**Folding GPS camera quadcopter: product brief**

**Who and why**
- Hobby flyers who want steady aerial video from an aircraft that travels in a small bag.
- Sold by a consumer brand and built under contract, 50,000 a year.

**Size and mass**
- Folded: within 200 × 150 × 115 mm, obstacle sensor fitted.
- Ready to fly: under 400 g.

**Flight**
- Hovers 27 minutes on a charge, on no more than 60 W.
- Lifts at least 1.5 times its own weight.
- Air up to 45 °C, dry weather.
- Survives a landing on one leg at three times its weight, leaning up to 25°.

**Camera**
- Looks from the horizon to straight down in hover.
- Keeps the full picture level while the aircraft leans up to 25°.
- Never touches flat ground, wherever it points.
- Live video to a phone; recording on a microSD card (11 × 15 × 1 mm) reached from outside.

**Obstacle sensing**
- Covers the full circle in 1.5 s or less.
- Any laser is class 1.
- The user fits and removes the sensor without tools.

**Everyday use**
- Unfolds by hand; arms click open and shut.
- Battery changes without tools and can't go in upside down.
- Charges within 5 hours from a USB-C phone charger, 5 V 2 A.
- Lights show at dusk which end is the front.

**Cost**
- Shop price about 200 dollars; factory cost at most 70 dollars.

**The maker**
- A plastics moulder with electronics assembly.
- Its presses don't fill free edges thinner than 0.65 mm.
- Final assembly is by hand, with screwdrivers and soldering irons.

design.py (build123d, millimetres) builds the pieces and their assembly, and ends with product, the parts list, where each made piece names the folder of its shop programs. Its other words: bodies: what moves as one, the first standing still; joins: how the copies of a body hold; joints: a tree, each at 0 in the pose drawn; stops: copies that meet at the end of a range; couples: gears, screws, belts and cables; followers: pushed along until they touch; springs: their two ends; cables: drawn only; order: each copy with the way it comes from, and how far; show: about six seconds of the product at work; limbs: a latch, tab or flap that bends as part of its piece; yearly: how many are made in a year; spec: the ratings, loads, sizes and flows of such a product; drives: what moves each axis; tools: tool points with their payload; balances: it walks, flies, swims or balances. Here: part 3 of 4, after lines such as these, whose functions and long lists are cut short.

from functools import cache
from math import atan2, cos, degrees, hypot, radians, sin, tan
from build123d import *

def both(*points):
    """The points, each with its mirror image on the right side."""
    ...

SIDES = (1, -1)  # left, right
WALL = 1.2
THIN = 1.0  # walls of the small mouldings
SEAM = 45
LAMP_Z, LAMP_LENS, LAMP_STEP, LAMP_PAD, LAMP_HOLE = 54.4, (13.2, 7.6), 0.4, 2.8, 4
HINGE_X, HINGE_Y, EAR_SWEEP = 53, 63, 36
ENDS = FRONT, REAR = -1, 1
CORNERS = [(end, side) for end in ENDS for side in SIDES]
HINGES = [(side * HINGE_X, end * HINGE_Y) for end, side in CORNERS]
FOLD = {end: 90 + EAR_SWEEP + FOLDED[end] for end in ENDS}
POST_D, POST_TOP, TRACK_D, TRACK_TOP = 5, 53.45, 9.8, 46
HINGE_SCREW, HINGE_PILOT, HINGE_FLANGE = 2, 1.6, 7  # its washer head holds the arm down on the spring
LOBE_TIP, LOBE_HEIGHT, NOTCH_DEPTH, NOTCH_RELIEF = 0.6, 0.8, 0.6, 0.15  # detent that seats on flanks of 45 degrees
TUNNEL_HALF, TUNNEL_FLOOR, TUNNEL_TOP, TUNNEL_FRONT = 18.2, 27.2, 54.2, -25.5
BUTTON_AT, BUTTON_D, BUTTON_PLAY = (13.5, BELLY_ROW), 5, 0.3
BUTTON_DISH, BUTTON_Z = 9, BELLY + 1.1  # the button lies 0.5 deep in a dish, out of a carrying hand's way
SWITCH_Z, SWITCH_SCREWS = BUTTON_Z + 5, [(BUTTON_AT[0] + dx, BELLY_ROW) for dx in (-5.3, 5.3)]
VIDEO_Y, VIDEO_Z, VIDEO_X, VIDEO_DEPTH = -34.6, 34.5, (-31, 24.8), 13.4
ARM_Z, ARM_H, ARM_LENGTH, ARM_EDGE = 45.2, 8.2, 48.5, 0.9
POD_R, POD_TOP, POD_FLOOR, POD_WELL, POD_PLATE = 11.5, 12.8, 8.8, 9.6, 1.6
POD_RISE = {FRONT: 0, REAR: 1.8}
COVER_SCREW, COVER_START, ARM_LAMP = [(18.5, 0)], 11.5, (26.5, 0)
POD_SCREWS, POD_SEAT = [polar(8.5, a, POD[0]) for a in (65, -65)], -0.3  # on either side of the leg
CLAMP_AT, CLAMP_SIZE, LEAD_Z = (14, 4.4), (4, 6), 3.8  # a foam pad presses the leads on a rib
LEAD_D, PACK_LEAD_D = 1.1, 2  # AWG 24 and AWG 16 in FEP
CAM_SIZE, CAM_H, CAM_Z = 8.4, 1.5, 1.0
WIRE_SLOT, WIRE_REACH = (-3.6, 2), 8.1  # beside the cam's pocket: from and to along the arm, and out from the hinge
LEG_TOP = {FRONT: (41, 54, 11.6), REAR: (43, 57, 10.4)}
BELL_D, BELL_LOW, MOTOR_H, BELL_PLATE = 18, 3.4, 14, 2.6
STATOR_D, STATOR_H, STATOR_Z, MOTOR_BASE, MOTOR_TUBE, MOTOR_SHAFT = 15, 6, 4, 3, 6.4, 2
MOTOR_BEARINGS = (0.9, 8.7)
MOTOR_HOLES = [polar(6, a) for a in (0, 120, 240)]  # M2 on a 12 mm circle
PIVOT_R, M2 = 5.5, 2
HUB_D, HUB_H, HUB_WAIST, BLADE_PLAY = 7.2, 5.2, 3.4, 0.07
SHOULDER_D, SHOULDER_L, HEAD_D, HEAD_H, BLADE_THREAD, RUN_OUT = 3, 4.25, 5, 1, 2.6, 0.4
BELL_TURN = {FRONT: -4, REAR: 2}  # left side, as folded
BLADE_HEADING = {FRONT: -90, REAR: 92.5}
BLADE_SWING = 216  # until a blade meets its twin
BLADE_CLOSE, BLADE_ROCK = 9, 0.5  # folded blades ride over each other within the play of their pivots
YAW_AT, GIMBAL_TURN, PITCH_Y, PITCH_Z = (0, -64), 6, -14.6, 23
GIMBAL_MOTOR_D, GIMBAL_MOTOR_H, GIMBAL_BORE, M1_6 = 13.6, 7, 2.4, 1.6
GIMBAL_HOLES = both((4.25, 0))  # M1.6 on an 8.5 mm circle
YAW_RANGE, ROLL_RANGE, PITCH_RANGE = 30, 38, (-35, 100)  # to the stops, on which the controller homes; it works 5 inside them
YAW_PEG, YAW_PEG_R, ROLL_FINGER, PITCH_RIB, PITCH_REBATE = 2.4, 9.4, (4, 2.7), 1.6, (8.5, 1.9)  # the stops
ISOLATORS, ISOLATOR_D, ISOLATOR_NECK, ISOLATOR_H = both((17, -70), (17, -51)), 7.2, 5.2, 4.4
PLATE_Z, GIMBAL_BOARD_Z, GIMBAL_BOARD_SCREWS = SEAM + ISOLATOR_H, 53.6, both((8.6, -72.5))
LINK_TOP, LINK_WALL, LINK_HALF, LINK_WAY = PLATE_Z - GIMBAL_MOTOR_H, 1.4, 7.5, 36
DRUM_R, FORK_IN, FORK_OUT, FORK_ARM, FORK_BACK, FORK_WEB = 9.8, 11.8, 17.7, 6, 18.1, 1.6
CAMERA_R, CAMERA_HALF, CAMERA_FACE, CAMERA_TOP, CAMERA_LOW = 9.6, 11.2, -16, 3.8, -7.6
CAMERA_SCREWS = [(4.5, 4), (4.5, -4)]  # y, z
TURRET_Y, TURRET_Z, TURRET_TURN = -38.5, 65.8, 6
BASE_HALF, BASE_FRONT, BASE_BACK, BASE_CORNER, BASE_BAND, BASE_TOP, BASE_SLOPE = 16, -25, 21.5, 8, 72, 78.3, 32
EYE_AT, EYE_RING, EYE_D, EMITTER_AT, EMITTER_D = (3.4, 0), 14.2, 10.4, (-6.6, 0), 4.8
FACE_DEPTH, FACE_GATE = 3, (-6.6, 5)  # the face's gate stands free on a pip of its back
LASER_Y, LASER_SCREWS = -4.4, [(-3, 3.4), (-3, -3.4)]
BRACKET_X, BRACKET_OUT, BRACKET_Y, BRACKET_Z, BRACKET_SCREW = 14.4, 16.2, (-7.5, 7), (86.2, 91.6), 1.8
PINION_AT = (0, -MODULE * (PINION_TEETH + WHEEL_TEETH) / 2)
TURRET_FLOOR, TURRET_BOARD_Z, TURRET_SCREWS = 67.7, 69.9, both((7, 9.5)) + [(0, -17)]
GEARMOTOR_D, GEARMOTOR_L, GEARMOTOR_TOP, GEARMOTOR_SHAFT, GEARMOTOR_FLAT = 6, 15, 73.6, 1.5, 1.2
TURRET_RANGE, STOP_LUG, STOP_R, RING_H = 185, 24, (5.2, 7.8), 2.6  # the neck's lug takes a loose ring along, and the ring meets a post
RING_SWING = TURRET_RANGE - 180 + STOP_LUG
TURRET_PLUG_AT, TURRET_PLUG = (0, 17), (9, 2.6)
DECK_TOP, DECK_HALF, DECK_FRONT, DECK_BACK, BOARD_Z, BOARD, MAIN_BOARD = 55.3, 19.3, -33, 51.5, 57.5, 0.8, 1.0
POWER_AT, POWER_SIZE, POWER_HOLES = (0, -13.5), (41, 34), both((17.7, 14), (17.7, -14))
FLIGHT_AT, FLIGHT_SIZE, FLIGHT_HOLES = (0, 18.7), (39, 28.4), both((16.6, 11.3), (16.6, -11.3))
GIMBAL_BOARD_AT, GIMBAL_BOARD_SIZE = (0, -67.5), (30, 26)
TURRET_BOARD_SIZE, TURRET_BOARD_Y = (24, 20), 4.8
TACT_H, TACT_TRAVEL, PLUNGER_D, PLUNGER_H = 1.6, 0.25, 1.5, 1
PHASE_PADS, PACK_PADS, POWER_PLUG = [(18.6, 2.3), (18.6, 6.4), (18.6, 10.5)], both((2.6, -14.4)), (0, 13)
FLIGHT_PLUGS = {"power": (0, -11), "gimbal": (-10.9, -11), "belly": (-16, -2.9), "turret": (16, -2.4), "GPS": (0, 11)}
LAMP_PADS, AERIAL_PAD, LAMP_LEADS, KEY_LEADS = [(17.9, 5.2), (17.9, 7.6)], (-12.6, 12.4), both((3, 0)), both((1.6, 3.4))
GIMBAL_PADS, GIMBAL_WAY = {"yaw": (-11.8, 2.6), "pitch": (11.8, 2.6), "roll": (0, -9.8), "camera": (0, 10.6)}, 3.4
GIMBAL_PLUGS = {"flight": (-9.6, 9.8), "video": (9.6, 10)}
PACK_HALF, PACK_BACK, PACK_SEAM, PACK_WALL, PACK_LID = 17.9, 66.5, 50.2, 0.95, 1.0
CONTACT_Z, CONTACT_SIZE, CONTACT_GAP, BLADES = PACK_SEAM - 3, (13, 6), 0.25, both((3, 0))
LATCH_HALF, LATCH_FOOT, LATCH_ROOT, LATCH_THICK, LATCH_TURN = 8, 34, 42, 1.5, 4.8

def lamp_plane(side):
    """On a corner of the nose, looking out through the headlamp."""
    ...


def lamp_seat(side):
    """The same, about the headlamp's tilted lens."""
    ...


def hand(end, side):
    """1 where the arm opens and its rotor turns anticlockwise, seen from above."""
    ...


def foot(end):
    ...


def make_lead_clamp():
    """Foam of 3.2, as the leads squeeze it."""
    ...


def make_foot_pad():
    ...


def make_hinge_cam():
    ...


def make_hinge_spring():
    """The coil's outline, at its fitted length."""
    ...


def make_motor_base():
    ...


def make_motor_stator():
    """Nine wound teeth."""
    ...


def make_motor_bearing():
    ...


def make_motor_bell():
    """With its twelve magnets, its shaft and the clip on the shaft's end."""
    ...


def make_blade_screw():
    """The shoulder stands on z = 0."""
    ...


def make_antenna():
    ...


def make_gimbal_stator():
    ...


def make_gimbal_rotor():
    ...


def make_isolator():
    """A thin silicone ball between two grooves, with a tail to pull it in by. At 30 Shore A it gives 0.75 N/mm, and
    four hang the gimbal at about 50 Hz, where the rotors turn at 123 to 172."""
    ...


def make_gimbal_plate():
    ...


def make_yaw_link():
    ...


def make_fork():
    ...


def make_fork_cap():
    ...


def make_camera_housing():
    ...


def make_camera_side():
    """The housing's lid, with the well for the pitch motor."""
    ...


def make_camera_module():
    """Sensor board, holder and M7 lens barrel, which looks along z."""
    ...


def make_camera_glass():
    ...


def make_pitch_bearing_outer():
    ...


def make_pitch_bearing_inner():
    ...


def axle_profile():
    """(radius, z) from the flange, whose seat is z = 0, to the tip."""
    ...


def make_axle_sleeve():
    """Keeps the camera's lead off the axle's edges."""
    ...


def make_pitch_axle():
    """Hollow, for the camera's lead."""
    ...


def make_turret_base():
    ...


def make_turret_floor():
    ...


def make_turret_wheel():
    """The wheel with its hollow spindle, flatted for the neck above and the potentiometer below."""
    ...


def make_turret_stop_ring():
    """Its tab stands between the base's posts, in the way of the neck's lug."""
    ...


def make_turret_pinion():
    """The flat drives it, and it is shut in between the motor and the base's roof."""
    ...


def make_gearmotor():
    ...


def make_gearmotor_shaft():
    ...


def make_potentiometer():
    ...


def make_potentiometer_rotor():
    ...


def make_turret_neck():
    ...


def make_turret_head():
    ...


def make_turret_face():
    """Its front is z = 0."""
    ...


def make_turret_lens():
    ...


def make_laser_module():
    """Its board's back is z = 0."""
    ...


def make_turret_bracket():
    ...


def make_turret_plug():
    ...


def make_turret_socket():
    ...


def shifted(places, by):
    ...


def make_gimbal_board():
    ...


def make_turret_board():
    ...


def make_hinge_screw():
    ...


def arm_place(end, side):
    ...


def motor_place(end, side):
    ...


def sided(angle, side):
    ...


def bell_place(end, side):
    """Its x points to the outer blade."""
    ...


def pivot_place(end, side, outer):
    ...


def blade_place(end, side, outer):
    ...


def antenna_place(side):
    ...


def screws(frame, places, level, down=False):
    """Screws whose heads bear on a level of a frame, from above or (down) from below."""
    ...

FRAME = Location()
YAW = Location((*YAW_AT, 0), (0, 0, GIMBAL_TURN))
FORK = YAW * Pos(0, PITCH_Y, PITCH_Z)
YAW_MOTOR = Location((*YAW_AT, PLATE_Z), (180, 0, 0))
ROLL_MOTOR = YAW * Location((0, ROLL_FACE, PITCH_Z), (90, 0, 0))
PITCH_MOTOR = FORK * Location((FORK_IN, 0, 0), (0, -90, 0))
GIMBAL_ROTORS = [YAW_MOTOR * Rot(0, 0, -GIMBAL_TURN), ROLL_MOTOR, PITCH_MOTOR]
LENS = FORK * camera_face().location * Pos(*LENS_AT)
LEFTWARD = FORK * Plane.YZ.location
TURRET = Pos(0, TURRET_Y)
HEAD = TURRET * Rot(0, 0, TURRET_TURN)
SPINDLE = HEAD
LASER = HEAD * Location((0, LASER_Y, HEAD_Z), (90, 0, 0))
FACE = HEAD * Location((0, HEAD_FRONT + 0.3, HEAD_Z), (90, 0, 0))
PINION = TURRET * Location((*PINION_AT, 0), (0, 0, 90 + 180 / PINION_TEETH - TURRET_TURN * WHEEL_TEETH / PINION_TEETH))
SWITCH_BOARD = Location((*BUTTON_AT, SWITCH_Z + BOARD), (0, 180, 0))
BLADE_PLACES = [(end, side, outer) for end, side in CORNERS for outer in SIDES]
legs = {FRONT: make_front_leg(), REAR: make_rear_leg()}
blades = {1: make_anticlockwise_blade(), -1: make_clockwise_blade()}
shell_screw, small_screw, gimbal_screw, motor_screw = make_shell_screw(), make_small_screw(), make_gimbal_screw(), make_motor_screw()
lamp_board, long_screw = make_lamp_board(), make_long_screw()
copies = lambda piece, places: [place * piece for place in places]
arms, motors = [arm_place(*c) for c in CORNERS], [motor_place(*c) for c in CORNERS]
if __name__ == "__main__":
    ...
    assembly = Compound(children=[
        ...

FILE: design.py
        *copies(legs[FRONT], arms[:2]),  # Front leg
        *copies(legs[REAR], arms[2:]),  # Rear leg
        *copies(make_foot_pad(), [p * Pos(*foot(end), -ARM_Z) for p, (end, _) in zip(arms, CORNERS)]),  # Foot pad
        *copies(long_screw, [s for p in arms for s in screws(p, COVER_SCREW, 0, True) + screws(p, POD_SCREWS, POD_SEAT, True)]),  # Leg screw
        *copies(make_lead_clamp(), [p * Pos(CLAMP_AT[0], -hand(*c) * CLAMP_AT[1], THIN) for p, c in zip(arms, CORNERS)]),  # Lead clamp
        *copies(lamp_board, [p * Location((*ARM_LAMP, THIN + BOARD), (180, 0, 0)) for p in arms]),  # Arm lamp board
        *copies(make_antenna(), [antenna_place(side) for side in SIDES]),  # Antenna
        *copies(make_hinge_cam(), [p * Pos(0, 0, CAM_Z) for p in arms]),  # Hinge cam
        *copies(make_hinge_spring(), [p * Pos(0, 0, CAM_Z + CAM_H) for p in arms]),  # Hinge spring
        *copies(make_hinge_screw(), screws(FRAME, HINGES, POST_TOP)),  # Hinge screw
        *copies(make_motor_base(), motors),  # Motor base
        *copies(make_motor_stator(), motors),  # Motor stator
        *copies(make_motor_bearing(), [p * Pos(0, 0, z) for p in motors for z in MOTOR_BEARINGS]),  # Motor bearing
        *copies(make_motor_bell(), [bell_place(*c) for c in CORNERS]),  # Motor bell
        *copies(motor_screw, [s for p in motors for s in screws(p, MOTOR_HOLES, -POD_PLATE, True)]),  # Motor screw
        *copies(blades[-1], [blade_place(*b) for b in BLADE_PLACES if hand(*b[:2]) < 0]),  # Clockwise blade
        *copies(blades[1], [blade_place(*b) for b in BLADE_PLACES if hand(*b[:2]) > 0]),  # Anticlockwise blade
        *copies(make_blade_screw(), [pivot_place(*b) for b in BLADE_PLACES]),  # Blade screw
        *copies(make_isolator(), [Pos(*at, SEAM) for at in ISOLATORS]),  # Isolator
        Pos(*YAW_AT, PLATE_Z) * make_gimbal_plate(),  # Gimbal plate-1
        Pos(*GIMBAL_BOARD_AT, GIMBAL_BOARD_Z) * make_gimbal_board(),  # Gimbal board-1
        *copies(small_screw, screws(FRAME, GIMBAL_BOARD_SCREWS, GIMBAL_BOARD_Z + BOARD)),  # Gimbal board screw
        *copies(make_gimbal_stator(), [YAW_MOTOR, ROLL_MOTOR, PITCH_MOTOR]),  # Gimbal stator
        *copies(make_gimbal_rotor(), GIMBAL_ROTORS),  # Gimbal rotor
        *copies(gimbal_screw, [s for p, wall in ((YAW_MOTOR, WALL), (ROLL_MOTOR, LINK_WALL), (PITCH_MOTOR, WALL)) for s in screws(p, GIMBAL_HOLES, -wall, True)]),  # Stator screw
        *copies(gimbal_screw, [s for p, wall in zip(GIMBAL_ROTORS, (LINK_WALL, LINK_WALL, WALL)) for s in screws(p, GIMBAL_HOLES, GIMBAL_MOTOR_H + wall)]),  # Rotor screw
        YAW * make_yaw_link(),  # Yaw link-1
        FORK * make_fork(),  # Fork-1
        *copies(make_fork_cap(), [FORK * Rot(0, turn, 0) * Plane.YZ.offset(FORK_OUT).location for turn in (0, 180)]),  # Fork cap
        LEFTWARD * Pos(0, 0, -FORK_IN - WALL) * make_pitch_axle(),  # Pitch axle-1

        LEFTWARD * Pos(0, 0, axle_profile()[0][1] - 0.3 - FORK_IN - WALL) * make_axle_sleeve(),  # Axle sleeve-1
        LEFTWARD * Pos(0, 0, -CAMERA_HALF) * make_pitch_bearing_inner(),  # Pitch bearing inner-1
        LEFTWARD * Pos(0, 0, -CAMERA_HALF) * make_pitch_bearing_outer(),  # Pitch bearing outer-1
        FORK * make_camera_housing(),  # Camera housing-1
        FORK * make_camera_side(),  # Camera side-1
        *copies(small_screw, screws(LEFTWARD, CAMERA_SCREWS, PITCH_REBATE[1] - CAMERA_HALF, True)),  # Camera screw
        LENS * make_camera_module(),  # Camera module-1
        LENS * Pos(0, 0, -0.1) * make_camera_glass(),  # Camera glass-1
        TURRET * Pos(*TURRET_PLUG_AT, TURRET_Z) * make_turret_socket(),  # Turret socket-1
        TURRET * make_turret_base(),  # Turret base-1
        TURRET * make_turret_floor(),  # Turret floor-1
        TURRET * Pos(*TURRET_PLUG_AT, TURRET_FLOOR + WALL - 5) * make_turret_plug(),  # Turret plug-1
        TURRET * Pos(0, TURRET_BOARD_Y, TURRET_BOARD_Z) * make_turret_board(),  # Turret board-1
        *copies(long_screw, screws(TURRET, TURRET_SCREWS, TURRET_FLOOR, True)),  # Turret screw
        TURRET * Pos(0, 0, TURRET_BOARD_Z + BOARD) * make_potentiometer(),  # Potentiometer-1
        SPINDLE * Pos(0, 0, TURRET_BOARD_Z + BOARD) * make_potentiometer_rotor(),  # Potentiometer rotor-1
        TURRET * Pos(*PINION_AT, GEARMOTOR_TOP) * make_gearmotor(),  # Turret motor-1
        PINION * Pos(0, 0, GEARMOTOR_TOP) * make_gearmotor_shaft(),  # Turret motor shaft-1
        PINION * Pos(0, 0, GEARMOTOR_TOP + 0.3) * make_turret_pinion(),  # Turret pinion-1
        SPINDLE * make_turret_wheel(),  # Turret wheel-1
        TURRET * Pos(0, 0, BASE_TOP + 0.05) * make_turret_stop_ring(),  # Turret stop ring-1
        HEAD * make_turret_neck(),  # Turret neck-1
        HEAD * make_turret_head(),  # Turret head-1
        LASER * make_laser_module(),  # Laser module-1
        *copies(small_screw, screws(LASER, LASER_SCREWS, BOARD)),  # Laser screw
        FACE * make_turret_face(),  # Turret face-1
        FACE * Pos(*EYE_AT, -FACE_DEPTH - THIN) * make_turret_lens(),  # Turret lens-1
        HEAD * make_turret_bracket(),  # Turret bracket-1
        HEAD * Pos(BRACKET_X, BRACKET_SCREW, BRACKET_Z[1]) * small_screw,  # Bracket screw-1
    ])


def made(name, material, finish, **more):
    return {name: {"folder": name.lower().replace(" ", "_"), "material": material, "finish": finish, **more}}


def bought(name, sold_as, material, finish, grams, **more):
    return {name: {"bought": sold_as, "material": material, "finish": finish, "grams": grams, **more}}


def tapped(places, d, pitch, start, end):
    return [{"male": False, "d": d, "pitch": pitch, "from": [x, y, start], "to": [x, y, end]} for x, y in places]


def numbered(name, *numbers):
    return [f"{name}-{n}" for n in numbers]


def point(place, *at):
    return [round(v, 3) for v in (place * Pos(*at)).position]


def way(place, *direction):
    return [round(v, 5) for v in (place * Pos(*direction)).position - place.position]


GREY, ARM_GREY, BLADE_GREY, SILVER, BLACK = "#6c717b paint", "#4d515a plastic", "#7b7c7f plastic", "#a6aab6 paint", "#1c1c1e plastic"
MOTOR = "brushless outrunner motor 1506, 1700 KV, 7.4 V, 3 A rated, 6 A peak"
GIMBAL_MOTOR = "brushless gimbal motor 1004, hollow shaft, two ball bearings, Hall sensors, 7.4 V 0.5 A"
GEARMOTOR = "planetary gear motor 6 mm, 136:1, 3.3 V 0.15 A, 200 rpm"
TACT_SWITCH = "tact switch 3 x 2.6 x 1.6, travel 0.25, 1.6 N, 12 V 50 mA"
POTENTIOMETER = "rotary position potentiometer, 10k, hollow rotor, endless, with two wipers that read all 360 degrees"
BEARING = "ball bearing MR74ZZ, 4 x 7 x 2.5"
NAMES = ["front left", "front right", "rear left", "rear right"]
ARMS = [f"{name.capitalize()} arm-1" for name in NAMES]
LEGS = numbered("Front leg", 1, 2) + numbered("Rear leg", 1, 2)
BLADE_PAIRS = [numbered("Clockwise blade", 1, 2), numbered("Anticlockwise blade", 1, 2), numbered("Anticlockwise blade", 3, 4), numbered("Clockwise blade", 3, 4)]

pieces = {
    **made("Lower shell", "ABS", "#565a63 paint"),
    **made("Upper shell", "ABS", GREY),
    **made("Nose insert", "ABS", "#565a63 paint"),
    **made("Headlamp lens", "PC", "clear"),
    **made("Deck", "ABS", BLACK),
    **made("Power button", "ABS", BLACK),
    **made("Battery case", "PC-ABS V0", ARM_GREY),
    **made("Battery lid", "PC-ABS V0", ARM_GREY),
    **made("Battery latch", "PC-ABS V0", ARM_GREY),
    **{k: v for name in ARMS for k, v in made(name[:-2], "ABS", ARM_GREY).items()},
    **made("Front leg", "ABS", ARM_GREY),
    **made("Rear leg", "ABS", ARM_GREY),
    **made("Foot pad", "rubber EPDM", "black rubber"),
    **made("Hinge cam", "acetal (POM)", "white plastic"),
    **made("Hinge spring", "spring steel", "steel"),
    **made("Clockwise blade", "PA6-GF30", BLADE_GREY),
    **made("Anticlockwise blade", "PA6-GF30", BLADE_GREY),
    # It goes into the bell with medium threadlocker, which is no join of its own
    **made("Blade screw", "cold-heading steel C10C", "nickel", threads=[{"male": True, "d": M2, "pitch": 0.4, "from": [0, 0, -RUN_OUT], "to": [0, 0, -BLADE_THREAD]}]),
    **made("Isolator", "silicone", "grey rubber"),
    **made("Gimbal plate", "PA6-GF30", BLACK),
    **made("Yaw link", "PA6-GF30", BLACK),
    **made("Fork", "PC-ABS", BLACK),
    **made("Fork cap", "PC-ABS", BLACK),
    **made("Pitch axle", "brass C360", "brass"),
    **made("Camera housing", "ABS", BLACK),
    **made("Camera side", "ABS", BLACK),
    **made("Turret base", "ABS", SILVER),
    **made("Turret floor", "ABS", BLACK),
    **made("Turret wheel", "PA6", "white plastic"),
    **made("Turret pinion", "acetal (POM)", "white plastic"),
    **made("Turret stop ring", "acetal (POM)", "white plastic"),
    **made("Turret neck", "ABS", SILVER),
    **made("Turret head", "ABS", SILVER),
    **made("Turret face", "ABS", BLACK),
    **made("Turret lens", "PC", "clear"),
    **made("Turret bracket", "ABS", "#26272c plastic"),
    **{k: v for name in ("Power", "Flight", "Gimbal", "Turret", "Switch", "Battery") for k, v in made(f"{name} board", "FR4", "green").items()},
    **made("Headlamp board", "FR4", "white"),
    **made("Arm lamp board", "FR4", "white"),
    **bought("Motor base", MOTOR, "aluminium 6061-T6", "black anodised", 1.6, threads=tapped(MOTOR_HOLES, M2, 0.4, 0, MOTOR_BASE)),
    **bought("Motor stator", MOTOR, "copper", "copper", 6.4),
    **bought("Motor bearing", MOTOR, "steel", "steel", 0.2),
    **bought("Motor bell", MOTOR, "aluminium 6061-T6", "aluminium", 5.6, threads=tapped(both((PIVOT_R, 0)), M2, 0.4, MOTOR_H - RUN_OUT - 0.1, MOTOR_H - BELL_PLATE)),
    **bought("Gimbal stator", GIMBAL_MOTOR, "aluminium 6061-T6", "black anodised", 2.7, threads=tapped(GIMBAL_HOLES, M1_6, 0.35, 0, 2)),
    **bought("Gimbal rotor", GIMBAL_MOTOR, "steel", "blackened steel", 2.3, threads=tapped(GIMBAL_HOLES, M1_6, 0.35, GIMBAL_MOTOR_H, GIMBAL_MOTOR_H - 2)),
    **bought("Pitch bearing inner", BEARING, "steel", "steel", 0.12),
    **bought("Pitch bearing outer", BEARING, "steel", "steel", 0.18),
    **bought("Camera module", "camera module with M7 lens and inertial sensor, 3.3 V 0.2 A", "plastic", "black plastic", 2.2),
    **bought("Camera glass", "domed cover glass 8.8 mm, meniscus of no power, coated", "glass", "#14382e plastic", 0.1),
    **bought("Axle sleeve", "silicone sleeve 2.5 x 1.5, cut to 6", "silicone", "grey rubber", 0.02),
    **bought("Lead clamp", "self-adhesive EVA foam pad 4 x 6 x 3.2", "foam", "black rubber", 0.01),
    **bought("Turret motor", GEARMOTOR, "steel", "steel", 1.3),
    **bought("Turret motor shaft", GEARMOTOR, "steel", "steel", 0.1),
    **bought("Potentiometer", POTENTIOMETER, "plastic", "black plastic", 0.3),
    **bought("Potentiometer rotor", POTENTIOMETER, "plastic", "white plastic", 0.05),
    **bought("Laser module", "laser ranging module, class 1, 3.3 V 0.1 A", "plastic", "black plastic", 3),
    **bought("Turret plug", "8-way plug, 1.0 mm pitch, keyed", "plastic", "black plastic", 0.2),
    **bought("Turret socket", "8-way socket, 1.0 mm pitch, keyed", "plastic", "black plastic", 0.2),
    **bought("GPS module", "GPS and GLONASS module with patch antenna and compass, 5 V 0.05 A", "ceramic", "#c9b08c plastic", 6),
    **bought("Video module", "5 GHz Wi-Fi video module with push-push microSD holder, 5 V 0.4 A", "FR4", "#1d5c3a plastic", 4),
    **bought("Flow camera", "optical-flow camera module, 3.3 V 0.04 A", "plastic", "black plastic", 0.6),
    **bought("Antenna", "5 GHz antenna strip with coaxial lead", "FR4", "black plastic", 0.2),
    **bought("Tact switch", TACT_SWITCH, "plastic", "black plastic", 0.02),
    **bought("Tact switch plunger", TACT_SWITCH, "plastic", "black plastic", 0.01),
    **bought("Cell", "lithium polymer pouch cell 103380, 3.7 V, 2800 mAh, 10 C", "lithium polymer", "aluminium", 54),
    **bought("Thermistor", "film NTC thermistor, 100k, B 4100, with leads", "plastic", "#b9772a plastic", 0.03),
    **bought("Battery socket", "two-blade battery socket, 30 A", "plastic", "black plastic", 0.9),
    **bought("Battery plug", "two-blade battery plug, 30 A", "plastic", "black plastic", 1.1),
    **bought("USB socket", "USB-C socket, 6 ways, upright, 5.5 high, 5 V 2 A", "steel", "steel", 0.4),
    **{f"{name} screw": {"bought": "TAPPING 1.7x6", "finish": "blackened steel"} for name in ("Shell", "Deck")},
    **{f"{name} screw": {"bought": "TAPPING 1.4x4", "finish": "blackened steel"} for name in ("Board", "Belly", "Gimbal board", "Camera", "Laser")},
    "Bracket screw": {"bought": "TAPPING 1.4x4", "finish": "nickel"},
    **{f"{name} screw": {"bought": "TAPPING 1.4x6", "finish": "blackened steel"} for name in ("Leg", "Turret")},
    **bought("Hinge screw", "thread-forming washer-head screw 2 x 6, flange 7", "steel", "blackened steel", 0.35, threads=[{"male": True, "d": HINGE_SCREW, "pitch": -0.9, "from": [0, 0, 0], "to": [0, 0, -6]}]),
    # The dry patch locks it in the motor's base; no liquid threadlocker comes near the arm's ABS.
    **bought("Motor screw", "washer-head screw M2 x 4, flange 5, with a nylon locking patch", "steel", "blackened steel", 0.2, threads=[{"male": True, "d": M2, "pitch": 0.4, "from": [0, 0, 0], "to": [0, 0, -4]}]),
    **{f"{name} screw": {"bought": "ISO7045 M1.6x3", "finish": "blackened steel"} for name in ("Stator", "Rotor")},
}


UP, DOWN, AFT, AHEAD = [0, 0, 1], [0, 0, -1], [0, 1, 0], [0, -1, 0]
GIMBAL_LEFT, GIMBAL_RIGHT, GIMBAL_AHEAD, GIMBAL_AFT = (way(YAW, *d) for d in ((1, 0, 0), (-1, 0, 0), AHEAD, AFT))
LOOKING = way(HEAD, *AHEAD)

bodies = {
    "frame": ["Lower shell-1"],
    "battery": ["Battery case-1", "Battery lid-1", "Battery latch-1", "Cell-1", "Cell-2", "Thermistor-1", "Battery board-1", "Battery socket-1", "USB socket-1"],
    "yaw link": ["Yaw link-1", "Gimbal rotor-1", "Gimbal stator-2", *numbered("Rotor screw", 1, 2), *numbered("Stator screw", 3, 4)],
    "fork": ["Fork-1", "Fork cap-1", "Fork cap-2", "Gimbal rotor-2", "Gimbal stator-3", "Pitch axle-1", "Axle sleeve-1", "Pitch bearing inner-1", *numbered("Rotor screw", 3, 4), *numbered("Stator screw", 5, 6)],
    "camera": ["Camera housing-1", "Camera side-1", "Camera module-1", "Camera glass-1", "Gimbal rotor-3", "Pitch bearing outer-1", *numbered("Camera screw", 1, 2), *numbered("Rotor screw", 5, 6)],
    "turret head": ["Turret wheel-1", "Potentiometer rotor-1", "Turret neck-1", "Turret head-1", "Laser module-1", "Turret face-1", "Turret lens-1", "Turret bracket-1", "Bracket screw-1", *numbered("Laser screw", 1, 2)],
    "turret stop ring": ["Turret stop ring-1"],
    "turret pinion": ["Turret pinion-1", "Turret motor shaft-1"],
    "button": ["Power button-1"],
    "plunger": ["Tact switch plunger-1"],
}
joins = [
    *[[f"Headlamp {part}-{n}", "Nose insert-1", "glue"] for part in ("lens", "board") for n in (1, 2)],
    ["GPS module-1", "Deck-1", "glue"],
    ["Battery plug-1", "Deck-1", "glue"],
    ["Flow camera-1", "Lower shell-1", "glue"],
    ["Tact switch-1", "Switch board-1", "solder"],
    *[["Battery lid-1", part, "weld"] for part in ("Battery case-1", "Battery latch-1")],  # ultrasonic; the energy directors melt away and aren't drawn
    ["Cell-1", "Battery case-1", "glue"],
    ["Cell-2", "Cell-1", "glue"],
    ["Thermistor-1", "Cell-2", "glue"],
    *[[f"Cell-{n}", "Battery board-1", "solder"] for n in (1, 2)],
    ["Battery socket-1", "Battery board-1", "solder"],
    ["USB socket-1", "Battery board-1", "solder"],
    *[[f"Isolator-{n}", part, "snap"] for n in range(1, 5) for part in ("Lower shell-1", "Gimbal plate-1")],  # soft heads, pulled through their holes
    *[[f"Fork cap-{n}", "Fork-1", "glue"] for n in (1, 2)],
    ["Pitch axle-1", "Fork-1", "glue"],
    ["Axle sleeve-1", "Pitch axle-1", "glue"],
    ["Pitch bearing outer-1", "Camera housing-1", "glue"],
    ["Camera module-1", "Camera housing-1", "glue"],
    ["Camera glass-1", "Camera housing-1", "glue"],
    ["Turret socket-1", "Upper shell-1", "glue"],
    ["Turret base-1", "Upper shell-1", "snap"],
    ["Turret plug-1", "Turret floor-1", "glue"],
    ["Turret motor-1", "Turret floor-1", "glue"],
    ["Potentiometer-1", "Turret board-1", "solder"],
    ["Turret pinion-1", "Turret motor shaft-1", "press"],  # a light push on a flat, which needs no grip
    ["Turret neck-1", "Turret wheel-1", "glue"],
    ["Turret head-1", "Turret neck-1", "glue"],
    ["Turret face-1", "Turret head-1", "glue"],
    ["Turret lens-1", "Turret face-1", "glue"],
    ["Turret bracket-1", "Turret head-1", "glue"],
    *[[f"Antenna-{n}", f"Rear leg-{n}", "glue"] for n in (1, 2)],
]
joints = [
    {"name": "gimbal yaw", "type": "hinge", "on": "frame", "moves": "yaw link", "at": point(YAW, 0, 0, LINK_TOP), "axis": UP, "range": [-YAW_RANGE - GIMBAL_TURN, YAW_RANGE - GIMBAL_TURN]},
    {"name": "gimbal roll", "type": "hinge", "on": "yaw link", "moves": "fork", "at": point(FORK, 0, FORK_BACK, 0), "axis": GIMBAL_AFT, "range": [-ROLL_RANGE, ROLL_RANGE]},
    {"name": "gimbal pitch", "type": "hinge", "on": "fork", "moves": "camera", "at": point(FORK, 0, 0, 0), "axis": GIMBAL_LEFT, "range": list(PITCH_RANGE)},
    {"name": "turret", "type": "hinge", "on": "frame", "moves": "turret head", "at": point(TURRET, 0, 0, BASE_TOP), "axis": UP, "range": [-TURRET_RANGE - TURRET_TURN, TURRET_RANGE - TURRET_TURN]},
    {"name": "turret stop ring", "type": "hinge", "on": "frame", "moves": "turret stop ring", "at": point(TURRET, 0, 0, BASE_TOP + 1), "axis": UP, "range": [-RING_SWING, RING_SWING]},
    {"name": "turret motor", "type": "hinge", "on": "frame", "moves": "turret pinion", "at": point(PINION, 0, 0, GEARMOTOR_TOP), "axis": UP},
    {"name": "battery", "type": "slide", "on": "frame", "moves": "battery", "at": [0, PACK_BACK, TUNNEL_FLOOR], "axis": AFT, "range": [0, 90], "comes_out": True, "after": {"battery latch": LATCH_TURN}, "holds_by": ["Battery latch-1", "Upper shell-1"]},
    {"name": "power button", "type": "slide", "on": "frame", "moves": "button", "at": [*BUTTON_AT, BUTTON_Z], "axis": UP, "range": [0, BUTTON_PLAY + TACT_TRAVEL]},
    {"name": "power switch", "type": "slide", "on": "frame", "moves": "plunger", "at": [*BUTTON_AT, SWITCH_Z - TACT_H], "axis": UP, "range": [0, TACT_TRAVEL]},
]
# A 1506 motor of 1700 KV gives 5.6 mN m an ampere: 3 A rated, 6 A peak, 12,580 rpm unloaded. With these blades it hovers
# at about 7,400 rpm, 9 mN m and 9 W; at 7.4 V it reaches 10,300 rpm and 3.3 A, and the four lift 1.9 times the weight.
drives = [
    *[{"joint": f"gimbal {axis}", "by": [f"Gimbal stator-{n}", f"Gimbal rotor-{n}"], "rated": 0.004, "peak": 0.007, "speed": 120} for n, axis in enumerate(("yaw", "roll", "pitch"), 1)],
    {"joint": "turret", "by": ["Turret motor-1", "Turret motor shaft-1"], "rated": 0.01, "peak": 0.03, "speed": 360},
]
followers = [
    {"joint": "power switch", "between": ["Tact switch plunger-1", "Power button-1"], "toward": -1},
    {"joint": "turret stop ring", "between": ["Turret stop ring-1", "Turret neck-1"], "pushed": True},
]
STOPPED = {
    "gimbal yaw": ["Yaw link-1", "Gimbal plate-1"],
    "gimbal roll": ["Fork-1", "Yaw link-1"],
    "gimbal pitch": ["Camera housing-1", "Fork-1"],
    "turret": ["Turret stop ring-1", "Turret base-1"],  # with the neck's lug behind the ring's tab
    "turret stop ring": ["Turret stop ring-1", "Turret base-1"],
}
stops = [{"joint": joint["name"], "at": at, "between": STOPPED[joint["name"]]} for joint in joints if joint["name"] in STOPPED for at in joint["range"]]
springs, arm_steps = [], []
for k, (name, (end, side)) in enumerate(zip(NAMES, CORNERS)):
    n, place, turn = k + 1, arm_place(end, side), [0, 0, hand(end, side)]
    opened = {f"{name} fold": FOLD[end]}
    motor = [f"Motor base-{n}", f"Motor stator-{n}", *numbered("Motor bearing", 2 * n - 1, 2 * n)]
    motor_screws, leg_screws, pivots = numbered("Motor screw", 3 * n - 2, 3 * n - 1, 3 * n), numbered("Leg screw", 3 * n - 2, 3 * n - 1, 3 * n), numbered("Blade screw", 2 * n - 1, 2 * n)
    antenna = [f"Antenna-{n - 2}"] * (end == REAR)
    bodies[f"{name} arm"] = [ARMS[k], LEGS[k], f"Foot pad-{n}", f"Arm lamp board-{n}", f"Lead clamp-{n}", f"Hinge spring-{n}", *motor, *motor_screws, *leg_screws, *antenna]
    bodies[f"{name} cam"] = [f"Hinge cam-{n}"]
    bodies[f"{name} rotor"] = [f"Motor bell-{n}", *pivots]
    joins += [[f"{part}-{n}", LEGS[k], "glue"] for part in ("Foot pad", "Arm lamp board", "Lead clamp")]
    joints += [
        {"name": f"{name} fold", "type": "hinge", "on": "frame", "moves": f"{name} arm", "at": point(place, 0, 0, ARM_H / 2), "axis": turn, "range": [0, FOLD[end]], "holds_by": [f"Hinge cam-{n}", "Lower shell-1"]},
        {"name": f"{name} detent", "type": "slide", "on": f"{name} arm", "moves": f"{name} cam", "at": point(place, 0, 0, CAM_Z), "axis": UP, "range": [0, NOTCH_DEPTH + 0.1]},
        {"name": f"{name} rotor", "type": "hinge", "on": f"{name} arm", "moves": f"{name} rotor", "at": point(motor_place(end, side), 0, 0, MOTOR_H), "axis": turn, "after": opened},
    ]
    for blade, outer, word in zip(BLADE_PAIRS[k], SIDES, ("outer", "inner")):
        bodies[f"{name} {word} blade"] = [blade]
        joints.append({"name": f"{name} {word} blade", "type": "hinge", "on": f"{name} rotor", "moves": f"{name} {word} blade", "at": point(pivot_place(end, side, outer), 0, 0, HUB_H / 2), "axis": [0, 0, -outer * hand(end, side)], "range": [0, BLADE_SWING + 2 * outer * end], "holds_by": "load", "after": opened})
    stops += [{"joint": f"{name} fold", "at": at, "between": [ARMS[k], "Upper shell-1"]} for at in (0, FOLD[end])]
    followers.append({"joint": f"{name} detent", "between": [f"Hinge cam-{n}", "Lower shell-1"], "toward": -1})
    springs.append({"copy": f"Hinge spring-{n}", "from": [f"{name} cam", point(place, 0, 0, CAM_Z + CAM_H)], "to": [f"{name} arm", point(place, 0, 0, ARM_H - WALL)]})
    drives.append({"joint": f"{name} rotor", "by": [f"Motor stator-{n}", f"Motor bell-{n}"], "rated": 0.017, "peak": 0.034, "speed": 75000})
    arm_steps += [
        {"group": f"{name} leg", "steps": [{"put": [LEGS[k]]}, {"put": [f"Arm lamp board-{n}", f"Lead clamp-{n}", *antenna], "from": UP, "travel": 35}, {"put": [f"Foot pad-{n}"], "from": DOWN, "travel": 6}]},
        {"group": f"{name} arm", "steps": [
            {"put": [ARMS[k]]},
            {"put": [*motor, f"Motor bell-{n}"], "from": UP, "travel": 12},
            {"put": motor_screws, "from": DOWN, "travel": 16},
            {"put": [f"@{name} leg"], "from": DOWN, "travel": 6},
            {"put": leg_screws, "from": DOWN, "travel": 8},
        ]},
    ]


def put(copies, direction, travel):
    return {"put": copies, "from": direction, "travel": travel}


order = [
    {"put": ["Lower shell-1"]},
    put(numbered("Isolator", 1, 2, 3, 4), DOWN, 17),
    {"group": "camera side", "steps": [{"put": ["Camera side-1"]}, put(["Gimbal stator-3", "Gimbal rotor-3"], GIMBAL_LEFT, 10), put(numbered("Rotor screw", 5, 6), GIMBAL_RIGHT, 18)]},
    {"group": "camera", "steps": [
        {"put": ["Camera housing-1"]},
        {"put": ["Camera module-1"], "path": [way(LENS, 0, 0, -1.05), way(FORK, 22, 0, 0)]},
        put(["Camera glass-1"], GIMBAL_AHEAD, 4),
        put(["Pitch bearing outer-1", "Pitch bearing inner-1"], GIMBAL_RIGHT, 5),
        put(["@camera side"], GIMBAL_LEFT, 22),
        put(numbered("Camera screw", 1, 2), GIMBAL_RIGHT, 8),
    ]},
    {"group": "fork", "steps": [
        {"put": ["Fork-1"]},
        put(["Gimbal stator-2", "Gimbal rotor-2"], GIMBAL_AFT, 8),
        put(numbered("Rotor screw", 3, 4), GIMBAL_AHEAD, 32),
        put(["@camera"], GIMBAL_AHEAD, 24),
        put(numbered("Stator screw", 5, 6), GIMBAL_LEFT, 10),
        put(["Pitch axle-1"], GIMBAL_RIGHT, 12),
        put(["Axle sleeve-1"], GIMBAL_RIGHT, 12),
        put(["Fork cap-1"], GIMBAL_LEFT, 4),
        put(["Fork cap-2"], GIMBAL_RIGHT, 4),
    ]},
    # The gimbal's leads are threaded bare and soldered to its board on the bench; the unit then goes in by two plugs.
    {"group": "gimbal", "steps": [
        {"put": ["Gimbal plate-1"]},
        put(["Gimbal stator-1", "Gimbal rotor-1"], DOWN, 8),
        put(numbered("Stator screw", 1, 2), UP, 8),
        put(["Yaw link-1"], DOWN, 16),
        put(numbered("Rotor screw", 1, 2), DOWN, 30),
        put(["@fork"], GIMBAL_AHEAD, 26),
        put(numbered("Stator screw", 3, 4), GIMBAL_AFT, 8),
        put(["Gimbal board-1"], UP, 6),
        put(numbered("Gimbal board screw", 1, 2), UP, 8),
    ]},
    {"put": ["@gimbal"], "path": [[0, 0, 9.2], [0, -45, 0]]},
    put(["Flow camera-1", "Power button-1"], UP, 20),
    {"group": "switch", "steps": [{"put": ["Switch board-1"]}, put(["Tact switch-1", "Tact switch plunger-1"], DOWN, 4)]},
    put(["@switch"], UP, 16),
    put(numbered("Belly screw", 1, 2), UP, 16),
    put(["Video module-1"], UP, 16),
    put(numbered("Belly screw", 3, 4), UP, 16),
    {"group": "deck", "steps": [{"put": ["Deck-1"]}, put(["Battery plug-1"], DOWN, 10)]},
    put(["@deck"], UP, 14),
    put(numbered("Deck screw", 1, 2, 3, 4), UP, 10),
    put(["Power board-1", "Flight board-1", "GPS module-1"], UP, 8),
    put(numbered("Board screw", *range(1, 9)), UP, 8),
    *arm_steps,
    put(numbered("Hinge cam", 1, 2, 3, 4), UP, 10),
    put(numbered("Hinge spring", 1, 2, 3, 4), UP, 10),
    *[step for n, name in enumerate(NAMES, 1) for step in (put([f"@{name} arm"], UP, 60), put([f"Hinge screw-{n}"], UP, 8))],
    {"group": "nose", "steps": [
        {"put": ["Nose insert-1"]},
        *[put([f"Headlamp {part}-{n}"], way(lamp_plane(side).location, 0, 0, out), 5) for n, side in enumerate(SIDES, 1) for part, out in (("lens", 1), ("board", -1))],
    ]},
    put(["@nose"], AHEAD, 14),
    {"group": "top", "steps": [{"put": ["Upper shell-1"]}, put(["Turret socket-1"], UP, 10)]},
    put(["@top"], UP, 35),
    put(numbered("Shell screw", *range(1, 7)), DOWN, 24),
    {"group": "turret board", "steps": [{"put": ["Turret board-1"]}, put(["Potentiometer-1", "Potentiometer rotor-1"], UP, 5)]},
    {"group": "turret floor", "steps": [
        {"put": ["Turret floor-1"]},
        put(["Turret motor-1", "Turret motor shaft-1"], UP, 16),
        put(["Turret pinion-1"], UP, 5),
        put(["Turret plug-1"], DOWN, 5),
        put(["@turret board"], UP, 10),
        put(["Turret wheel-1"], UP, 10),
    ]},
    {"group": "turret face", "steps": [{"put": ["Turret face-1"]}, put(["Turret lens-1"], way(HEAD, *AFT), 6)]},
    {"group": "turret head", "steps": [
        {"put": ["Turret head-1"]},
        put(["Laser module-1"], LOOKING, 14),
        put(numbered("Laser screw", 1, 2), LOOKING, 16),
        put(["@turret face"], LOOKING, 8),
        put(["Turret neck-1"], DOWN, 5),
        put(["Turret bracket-1"], way(HEAD, 1, 0, 0), 5),
        put(["Bracket screw-1"], UP, 14),
    ]},
    {"group": "turret", "steps": [{"put": ["Turret base-1"]}, put(["@turret floor"], DOWN, 22), put(numbered("Turret screw", 1, 2, 3), DOWN, 12), put(["Turret stop ring-1"], UP, 8), put(["@turret head"], UP, 8)]},
    put(["@turret"], UP, 16),
    put([pair[1] for pair in BLADE_PAIRS], UP, 12),
    put([pair[0] for pair in BLADE_PAIRS], UP, 12),
    put(numbered("Blade screw", *range(1, 9)), UP, 10),
    # The cells' tabs are soldered in the board's slots before the stack goes into the case.
    {"group": "cell stack", "steps": [
        {"put": ["Battery board-1"]},
        put(["Battery socket-1", "USB socket-1"], AHEAD, 8),
        put(["Cell-1"], AFT, 6),
        {"put": ["Cell-2"], "path": [[0, 2.5, 0], [0, 0, 6]]},
        put(["Thermistor-1"], UP, 4),
    ]},
    {"group": "battery lid", "steps": [{"put": ["Battery lid-1"]}, put(["Battery latch-1"], UP, 5)]},
    {"group": "battery", "steps": [{"put": ["Battery case-1"]}, put(["@cell stack"], UP, 25), put(["@battery lid"], UP, 5)]},
    put(["@battery"], AFT, 90),
]

unfolded = {f"{name} fold": FOLD[end] for name, (end, _) in zip(NAMES, CORNERS)}
spread = {f"{name} {word} blade": 90 + turn for name, (end, _) in zip(NAMES, CORNERS) for word, turn in (("outer", end * (BLADE_HEADING[end] - BELL_TURN[end]) - 90), ("inner", 90 + BLADE_CLOSE - end * (BLADE_HEADING[end] - BELL_TURN[end])))}
show = [
    {"move": unfolded, "seconds": 1.5},
    {"move": spread, "seconds": 0.7},
    {"move": {"power button": BUTTON_PLAY + TACT_TRAVEL}, "seconds": 0.2},
    {"move": {"power button": 0}, "seconds": 0.2},
    {"light": True, "seconds": 0.3},
    {"move": {**{f"{name} rotor": 1080 for name in NAMES}, "turret": 170, "gimbal yaw": -28, "gimbal roll": 25, "gimbal pitch": -25}, "seconds": 2, "steady": True},
    {"move": {**{f"{name} rotor": 2160 for name in NAMES}, "turret": -90, "gimbal yaw": 12, "gimbal roll": -15, "gimbal pitch": 90}, "seconds": 2, "steady": True},
]


def cable(d, colour, *runs):
    """Each run is a body, a place and points in that place. A point's last three numbers, if it has six, are the
    cable's direction there; without them it bends evenly."""
    stations = [(body, Vector(point(place, *p[:3])), p[3:] and Vector(way(place, *p[3:]))) for body, place, *points in runs for p in points]
    chords = [b[1] - a[1] for a, b in zip(stations, stations[1:])]
    even = [a.normalized() * b.length + b.normalized() * a.length for a, b in zip(chords[:1] + chords, chords + chords[-1:])]
    return {"d": d, "finish": f"{colour} rubber", "through": [[body, list(at), [round(v, 3) for v in (given or free).normalized()]] for (body, at, given), free in zip(stations, even)]}


def on_side(side, *points):
    return ("frame", FRAME, *[tuple(v * (side if k % 3 == 0 else 1) for k, v in enumerate(p)) for p in points])


def landing(x, y, z, coming, radius):
    """The last bend of a level lead that comes down on a pad or plug."""
    dx, dy, _ = Vector(coming).normalized()
    return [(x - dx * radius, y - dy * radius, z + radius, dx, dy, 0), (x, y, z, *DOWN)]


def backward(points):
    return [(*p[:3], *(-v for v in p[3:])) for p in points[::-1]]


def through_hinge(name, end, side, lane, *start):
    """Along the arm, through its clamp, round beside the cam's pocket and up through the knuckle's slot, then in a deep
    bow through the ear. From the slot to the ear's end 37 are laid, of which the open arm takes 29."""
    clamp, out, up = lane
    inboard, turn = -hand(end, side), WIRE_SLOT[1] - 0.2
    y, bend, dip, level = CAM_SIZE / 2 + 1.85 + out, BEND + up, BEND + LEAD_D - up, ARM_Z + KNUCKLE_BEND
    ear = Location((side * HINGE_X, end * HINGE_Y, 0), (0, 0, sided(180 + end * EAR_SWEEP, side)))
    handed = lambda *points: [(u, inboard * v, z, du, inboard * dv, dz) for u, v, z, du, dv, dz in points]
    clamped = [(CLAMP_AT[0] + dx * CLAMP_SIZE[0] / 2, clamp, LEAD_Z, -1, 0, 0) for dx in SIDES]
    beam = handed(*start, *clamped, (turn + 3.4, y - 0.1, KNUCKLE_BEND - bend + 0.8, -1, 0.12, -0.4), (turn, y, KNUCKLE_BEND - bend, -1, 0, 0), (turn - bend, y, KNUCKLE_BEND, *UP))
    curve = BEND + LEAD_D - out  # over the knuckle, into line with the ear
    first, centre, _ = Vector(turn, y + curve).rotate(Axis.Z, FOLD[end] - 180)
    u, v = BOW_START, centre - curve
    bow = handed((first, v, level + bend, 1, 0, 0), (u, v, level + bend, 1, 0, 0), (u + bend, v, level, *DOWN), (u + bend + dip, v, level - dip, 1, 0, 0), (u + bend + 2 * dip, v, level, *UP), (u + 2 * (bend + dip), v, level + bend, 1, 0, 0.1))
    return [(f"{name} arm", arm_place(end, side), *beam), ("frame", arm_place(end, side), *handed((turn, y, KNUCKLE_BEND + bend, 1, 0, 0))), ("frame", ear, *bow)]


# Rails
#   7.4 V, 6 A in hover, 13 A at full throttle, 26 A peak: two cells, by their tabs to the battery board's 25 A fuse and protection, its
#     socket, the plug on the deck and two AWG 16 leads to the power board. Behind a 3 A fuse, a 10-way ribbon takes 2.5 A and four speed
#     signals to the flight board.
#   5 V, 1.7 A, into the pack: its USB socket feeds a charger set to 0.9 A, which the thermistor on the upper cell stops when hot or cold.
#     A TVS array guards the socket's lines.
#   7.4 V switched: the flight board's main switch (worked by the key's two leads), and a 4-way ribbon of 1 A to the gimbal board,
#     whose controller shares that among its three motors.
#   5 V, 2 A: the flight board's step-down converter, for video module, GPS, turret and, through a transistor, the six lamps.
#   3.3 V: a regulator each on the flight (0.6 A), power (0.15 A), gimbal (0.15 A) and turret boards (0.6 A).
# Drives and sensors
#   Rotor motors, 3.3 A at full throttle, 6 A peak: a 15 A bridge each on the power board, three AWG 24 leads through arm, knuckle and
#     ear. Each controller reads a shunt under its bridge through an amplifier, holds the current to 6 A, and shuts the bridge when its
#     rotor is blocked.
#   Gimbal motors, 0.5 A, with their Hall sensors: a 1.3 A bridge each on the gimbal board, a 7-way lead through the hollow shafts.
#   Camera: a 7-way lead to the gimbal board, whose controller reads its inertial sensor directly; supply and video go on by a
#     4-way ribbon to the video module. The cores of these four leads are 0.28 thick.
#   Turret motor, 0.15 A: a 1.8 A bridge on the turret board, from 5 V at two thirds duty, twin lead. The potentiometer is soldered to that board.
#   Laser: 4-way lead through the spindle; its piercing plug is pressed on below and goes into the turret board's back. Then plug,
#     socket and an 8-way ribbon to the flight board.
#   Flow camera: a lead to the video module; this has a ribbon to the flight board and a coax to each rear leg.
#   GPS and compass: 6-way ribbon to the flight board, which carries the inertial sensor, the barometer and the radio's aerial.
# Stopping: the handset or the key ends the speed signals; the bridges stay on the pack.
# Motor, lamp and pack leads are soldered to the boards. Each ribbon or sleeved lead, with its supply and
# return cores, is drawn as one strand
BOARD_TOP, GIMBAL_TOP = BOARD_Z + MAIN_BOARD, GIMBAL_BOARD_Z + BOARD
SH_HIGH, SUR_HIGH, SH_RIBBON, SUR_RIBBON, GIMBAL_LEAD = 6.3, 3.9, 0.6, 0.4, 0.9  # JST SH and SUR plugs, entered from above and mated
PLUGS = {name: (*shifted([at], FLIGHT_AT)[0], BOARD_TOP + (SH_HIGH if name in ("power", "gimbal") else SUR_HIGH)) for name, at in FLIGHT_PLUGS.items()}
GIMBAL_ENDS = {name: (*shifted([at], GIMBAL_BOARD_AT)[0], GIMBAL_TOP + {"flight": SH_HIGH, "video": SUR_HIGH}.get(name, 0)) for name, at in (GIMBAL_PADS | GIMBAL_PLUGS).items()}
LAMP_ENDS, VIDEO_TOP = shifted(LAMP_PADS, FLIGHT_AT), VIDEO_Z + 2.8
BEND, KNUCKLE_BEND, BOW_START = 3.5, 5.25, 11.5  # the leads' radius, the height of their turn in the knuckle, and where the bow starts in the ear
# Each lead's place under the clamp, and how far out and up it lies in the bundle
PHASE_LANES, LAMP_LANES, COAX_LANE = [(4.65, 0, 0), (6.85, LEAD_D, LEAD_D), (5.75, LEAD_D, 0)], [(2.4, -0.2, 0.82), (2.95, 0.3, 0.82)], (3.65, 0.05, 1.45)
cables = []

for name, (end, side) in zip(NAMES, CORNERS):
    floor, hole = POD_FLOOR + POD_RISE[end], ARM_LENGTH - 6.8
    bundle = [(25.6, -41, 57.6, 0.6), (23.2, -32.5, 61, 0.2)] if end == FRONT else [(24.4, 44.8, 55, 0.8), (20.4, 42, 56, 0.5), (19.3, 36.6, 58.8, 0), (20.2, 28, 61.2, 0)]
    inward_run = lambda lane: [(x - lane[1] * (1 - slant / 2), y + end * lane[1] * slant, z + lane[2]) for x, y, z, slant in bundle]
    for colour, lane, (x, y) in zip(("red", "yellow", "black"), PHASE_LANES, PHASE_PADS):
        across = lane[0] - PHASE_LANES[2][0]
        start = [(hole, across, floor + STATOR_Z - 0.5, *DOWN), (hole, across, LEAD_Z + BEND, *DOWN), (hole - BEND, across + 0.6, LEAD_Z, -1, 0.3, 0), (25, lane[0] - 0.5, LEAD_Z, -1, 0.15, 0)]
        along = [(21.4 - lane[1], y + POWER_AT[1] + 12, 62 + lane[2])] * (end == REAR)
        cables.append(cable(LEAD_D, colour, *through_hinge(name, end, side, lane, *start), on_side(side, *inward_run(lane), *along, *landing(x, POWER_AT[1] + end * y, BOARD_TOP, (-0.4, -end, 0), BEND))))
    for k, (colour, lane, (x, y)) in enumerate(zip(("red", "black"), LAMP_LANES, LAMP_ENDS)):
        lead = ARM_LAMP[0] + LAMP_LEADS[k][0]
        start = [(lead, 0, THIN + BOARD, *UP), (lead - 2.2, 0.6 + k, LEAD_Z, -1, 0.25 + 0.4 * k, 0)]
        rest = [*inward_run(lane), (21.2 - lane[1], -18, 63.9, -0.05, 1, 0), (19.6 - lane[1], 12, 63.9)] if end == FRONT else [*inward_run(lane)[:2], (18 - lane[1], 36, 61)]
        cables.append(cable(0.5, colour, *through_hinge(name, end, side, lane, *start), on_side(side, *rest, *landing(x, y, BOARD_TOP, (0.1 * end, -end, 0), 3.4))))
    if end == REAR:
        start = [(LEG_TOP[REAR][1] - 1.5, 0, -1, *UP), (50, 3, 2.6, -1, 0.3, 0), (30, 3.4, 2.6, -1, 0, 0)]
        run = [inward_run(COAX_LANE)[0], (21.1, 40, 56.8), (20.4, 34.5, 54.6), (20, 24, 47), (19.4, -22, 46), (18.6, -28, 44), (15.6, -31, VIDEO_TOP + 1, *DOWN), (15.6, -31, VIDEO_Z + BOARD, *DOWN)]
        cables.append(cable(0.8, "grey", *through_hinge(name, end, side, COAX_LANE, *start), on_side(side, *run)))
for side, pole in zip(SIDES, ("red", "black")):
    for k, (colour, (x, y)) in enumerate(zip(("red", "black"), LAMP_ENDS)):
        run = [(19.8 - 0.6 * k, -73, 58.5), (19.6 - 0.6 * k, -45, 62.6), (19.4 - 0.6 * k, -16, 64.2), (18.6 - 0.6 * k, 12, 64.4), *landing(x, y, BOARD_TOP, AFT, 3.8)]
        cables.append(cable(0.5, colour, ("frame", lamp_seat(side).location, (*LAMP_LEADS[k], -LAMP_PAD - BOARD, *DOWN)), on_side(side, *run)))
    (x, y), back, bend = shifted(PACK_PADS, POWER_AT)[0], TUNNEL_FRONT - CONTACT_GAP - 5, 6.4
    cables.append(cable(PACK_LEAD_D, pole, on_side(side, (BLADES[0][0], back, CONTACT_Z, *AHEAD), (x, back - bend, CONTACT_Z + bend, *UP), (x, back, CONTACT_Z + 2 * bend, *AFT), (x, y, BOARD_TOP + 0.9, 0, 1, -0.42))))
    lead, lane = point(SWITCH_BOARD, side * KEY_LEADS[0][0], KEY_LEADS[0][1], 0), 0.25 * side
    run = [*backward(landing(*PLUGS["belly"], AFT, 1.3)), (-14.5 + lane, -20, 62.6), (-4, -39.5 - lane, 60), (13 + lane, -35, 54), (14 - lane, -27, 42, *DOWN), (14 - lane, -26.8, VIDEO_Z + 0.8, *DOWN), *landing(*lead, AHEAD, 1.3)]
    cables.append(cable(SUR_RIBBON, pole, on_side(1, *run)))

from_plug = lambda name, going, radius=1.3: backward(landing(*PLUGS[name], [-v for v in going], radius))
x, y = shifted([POWER_PLUG], POWER_AT)[0]
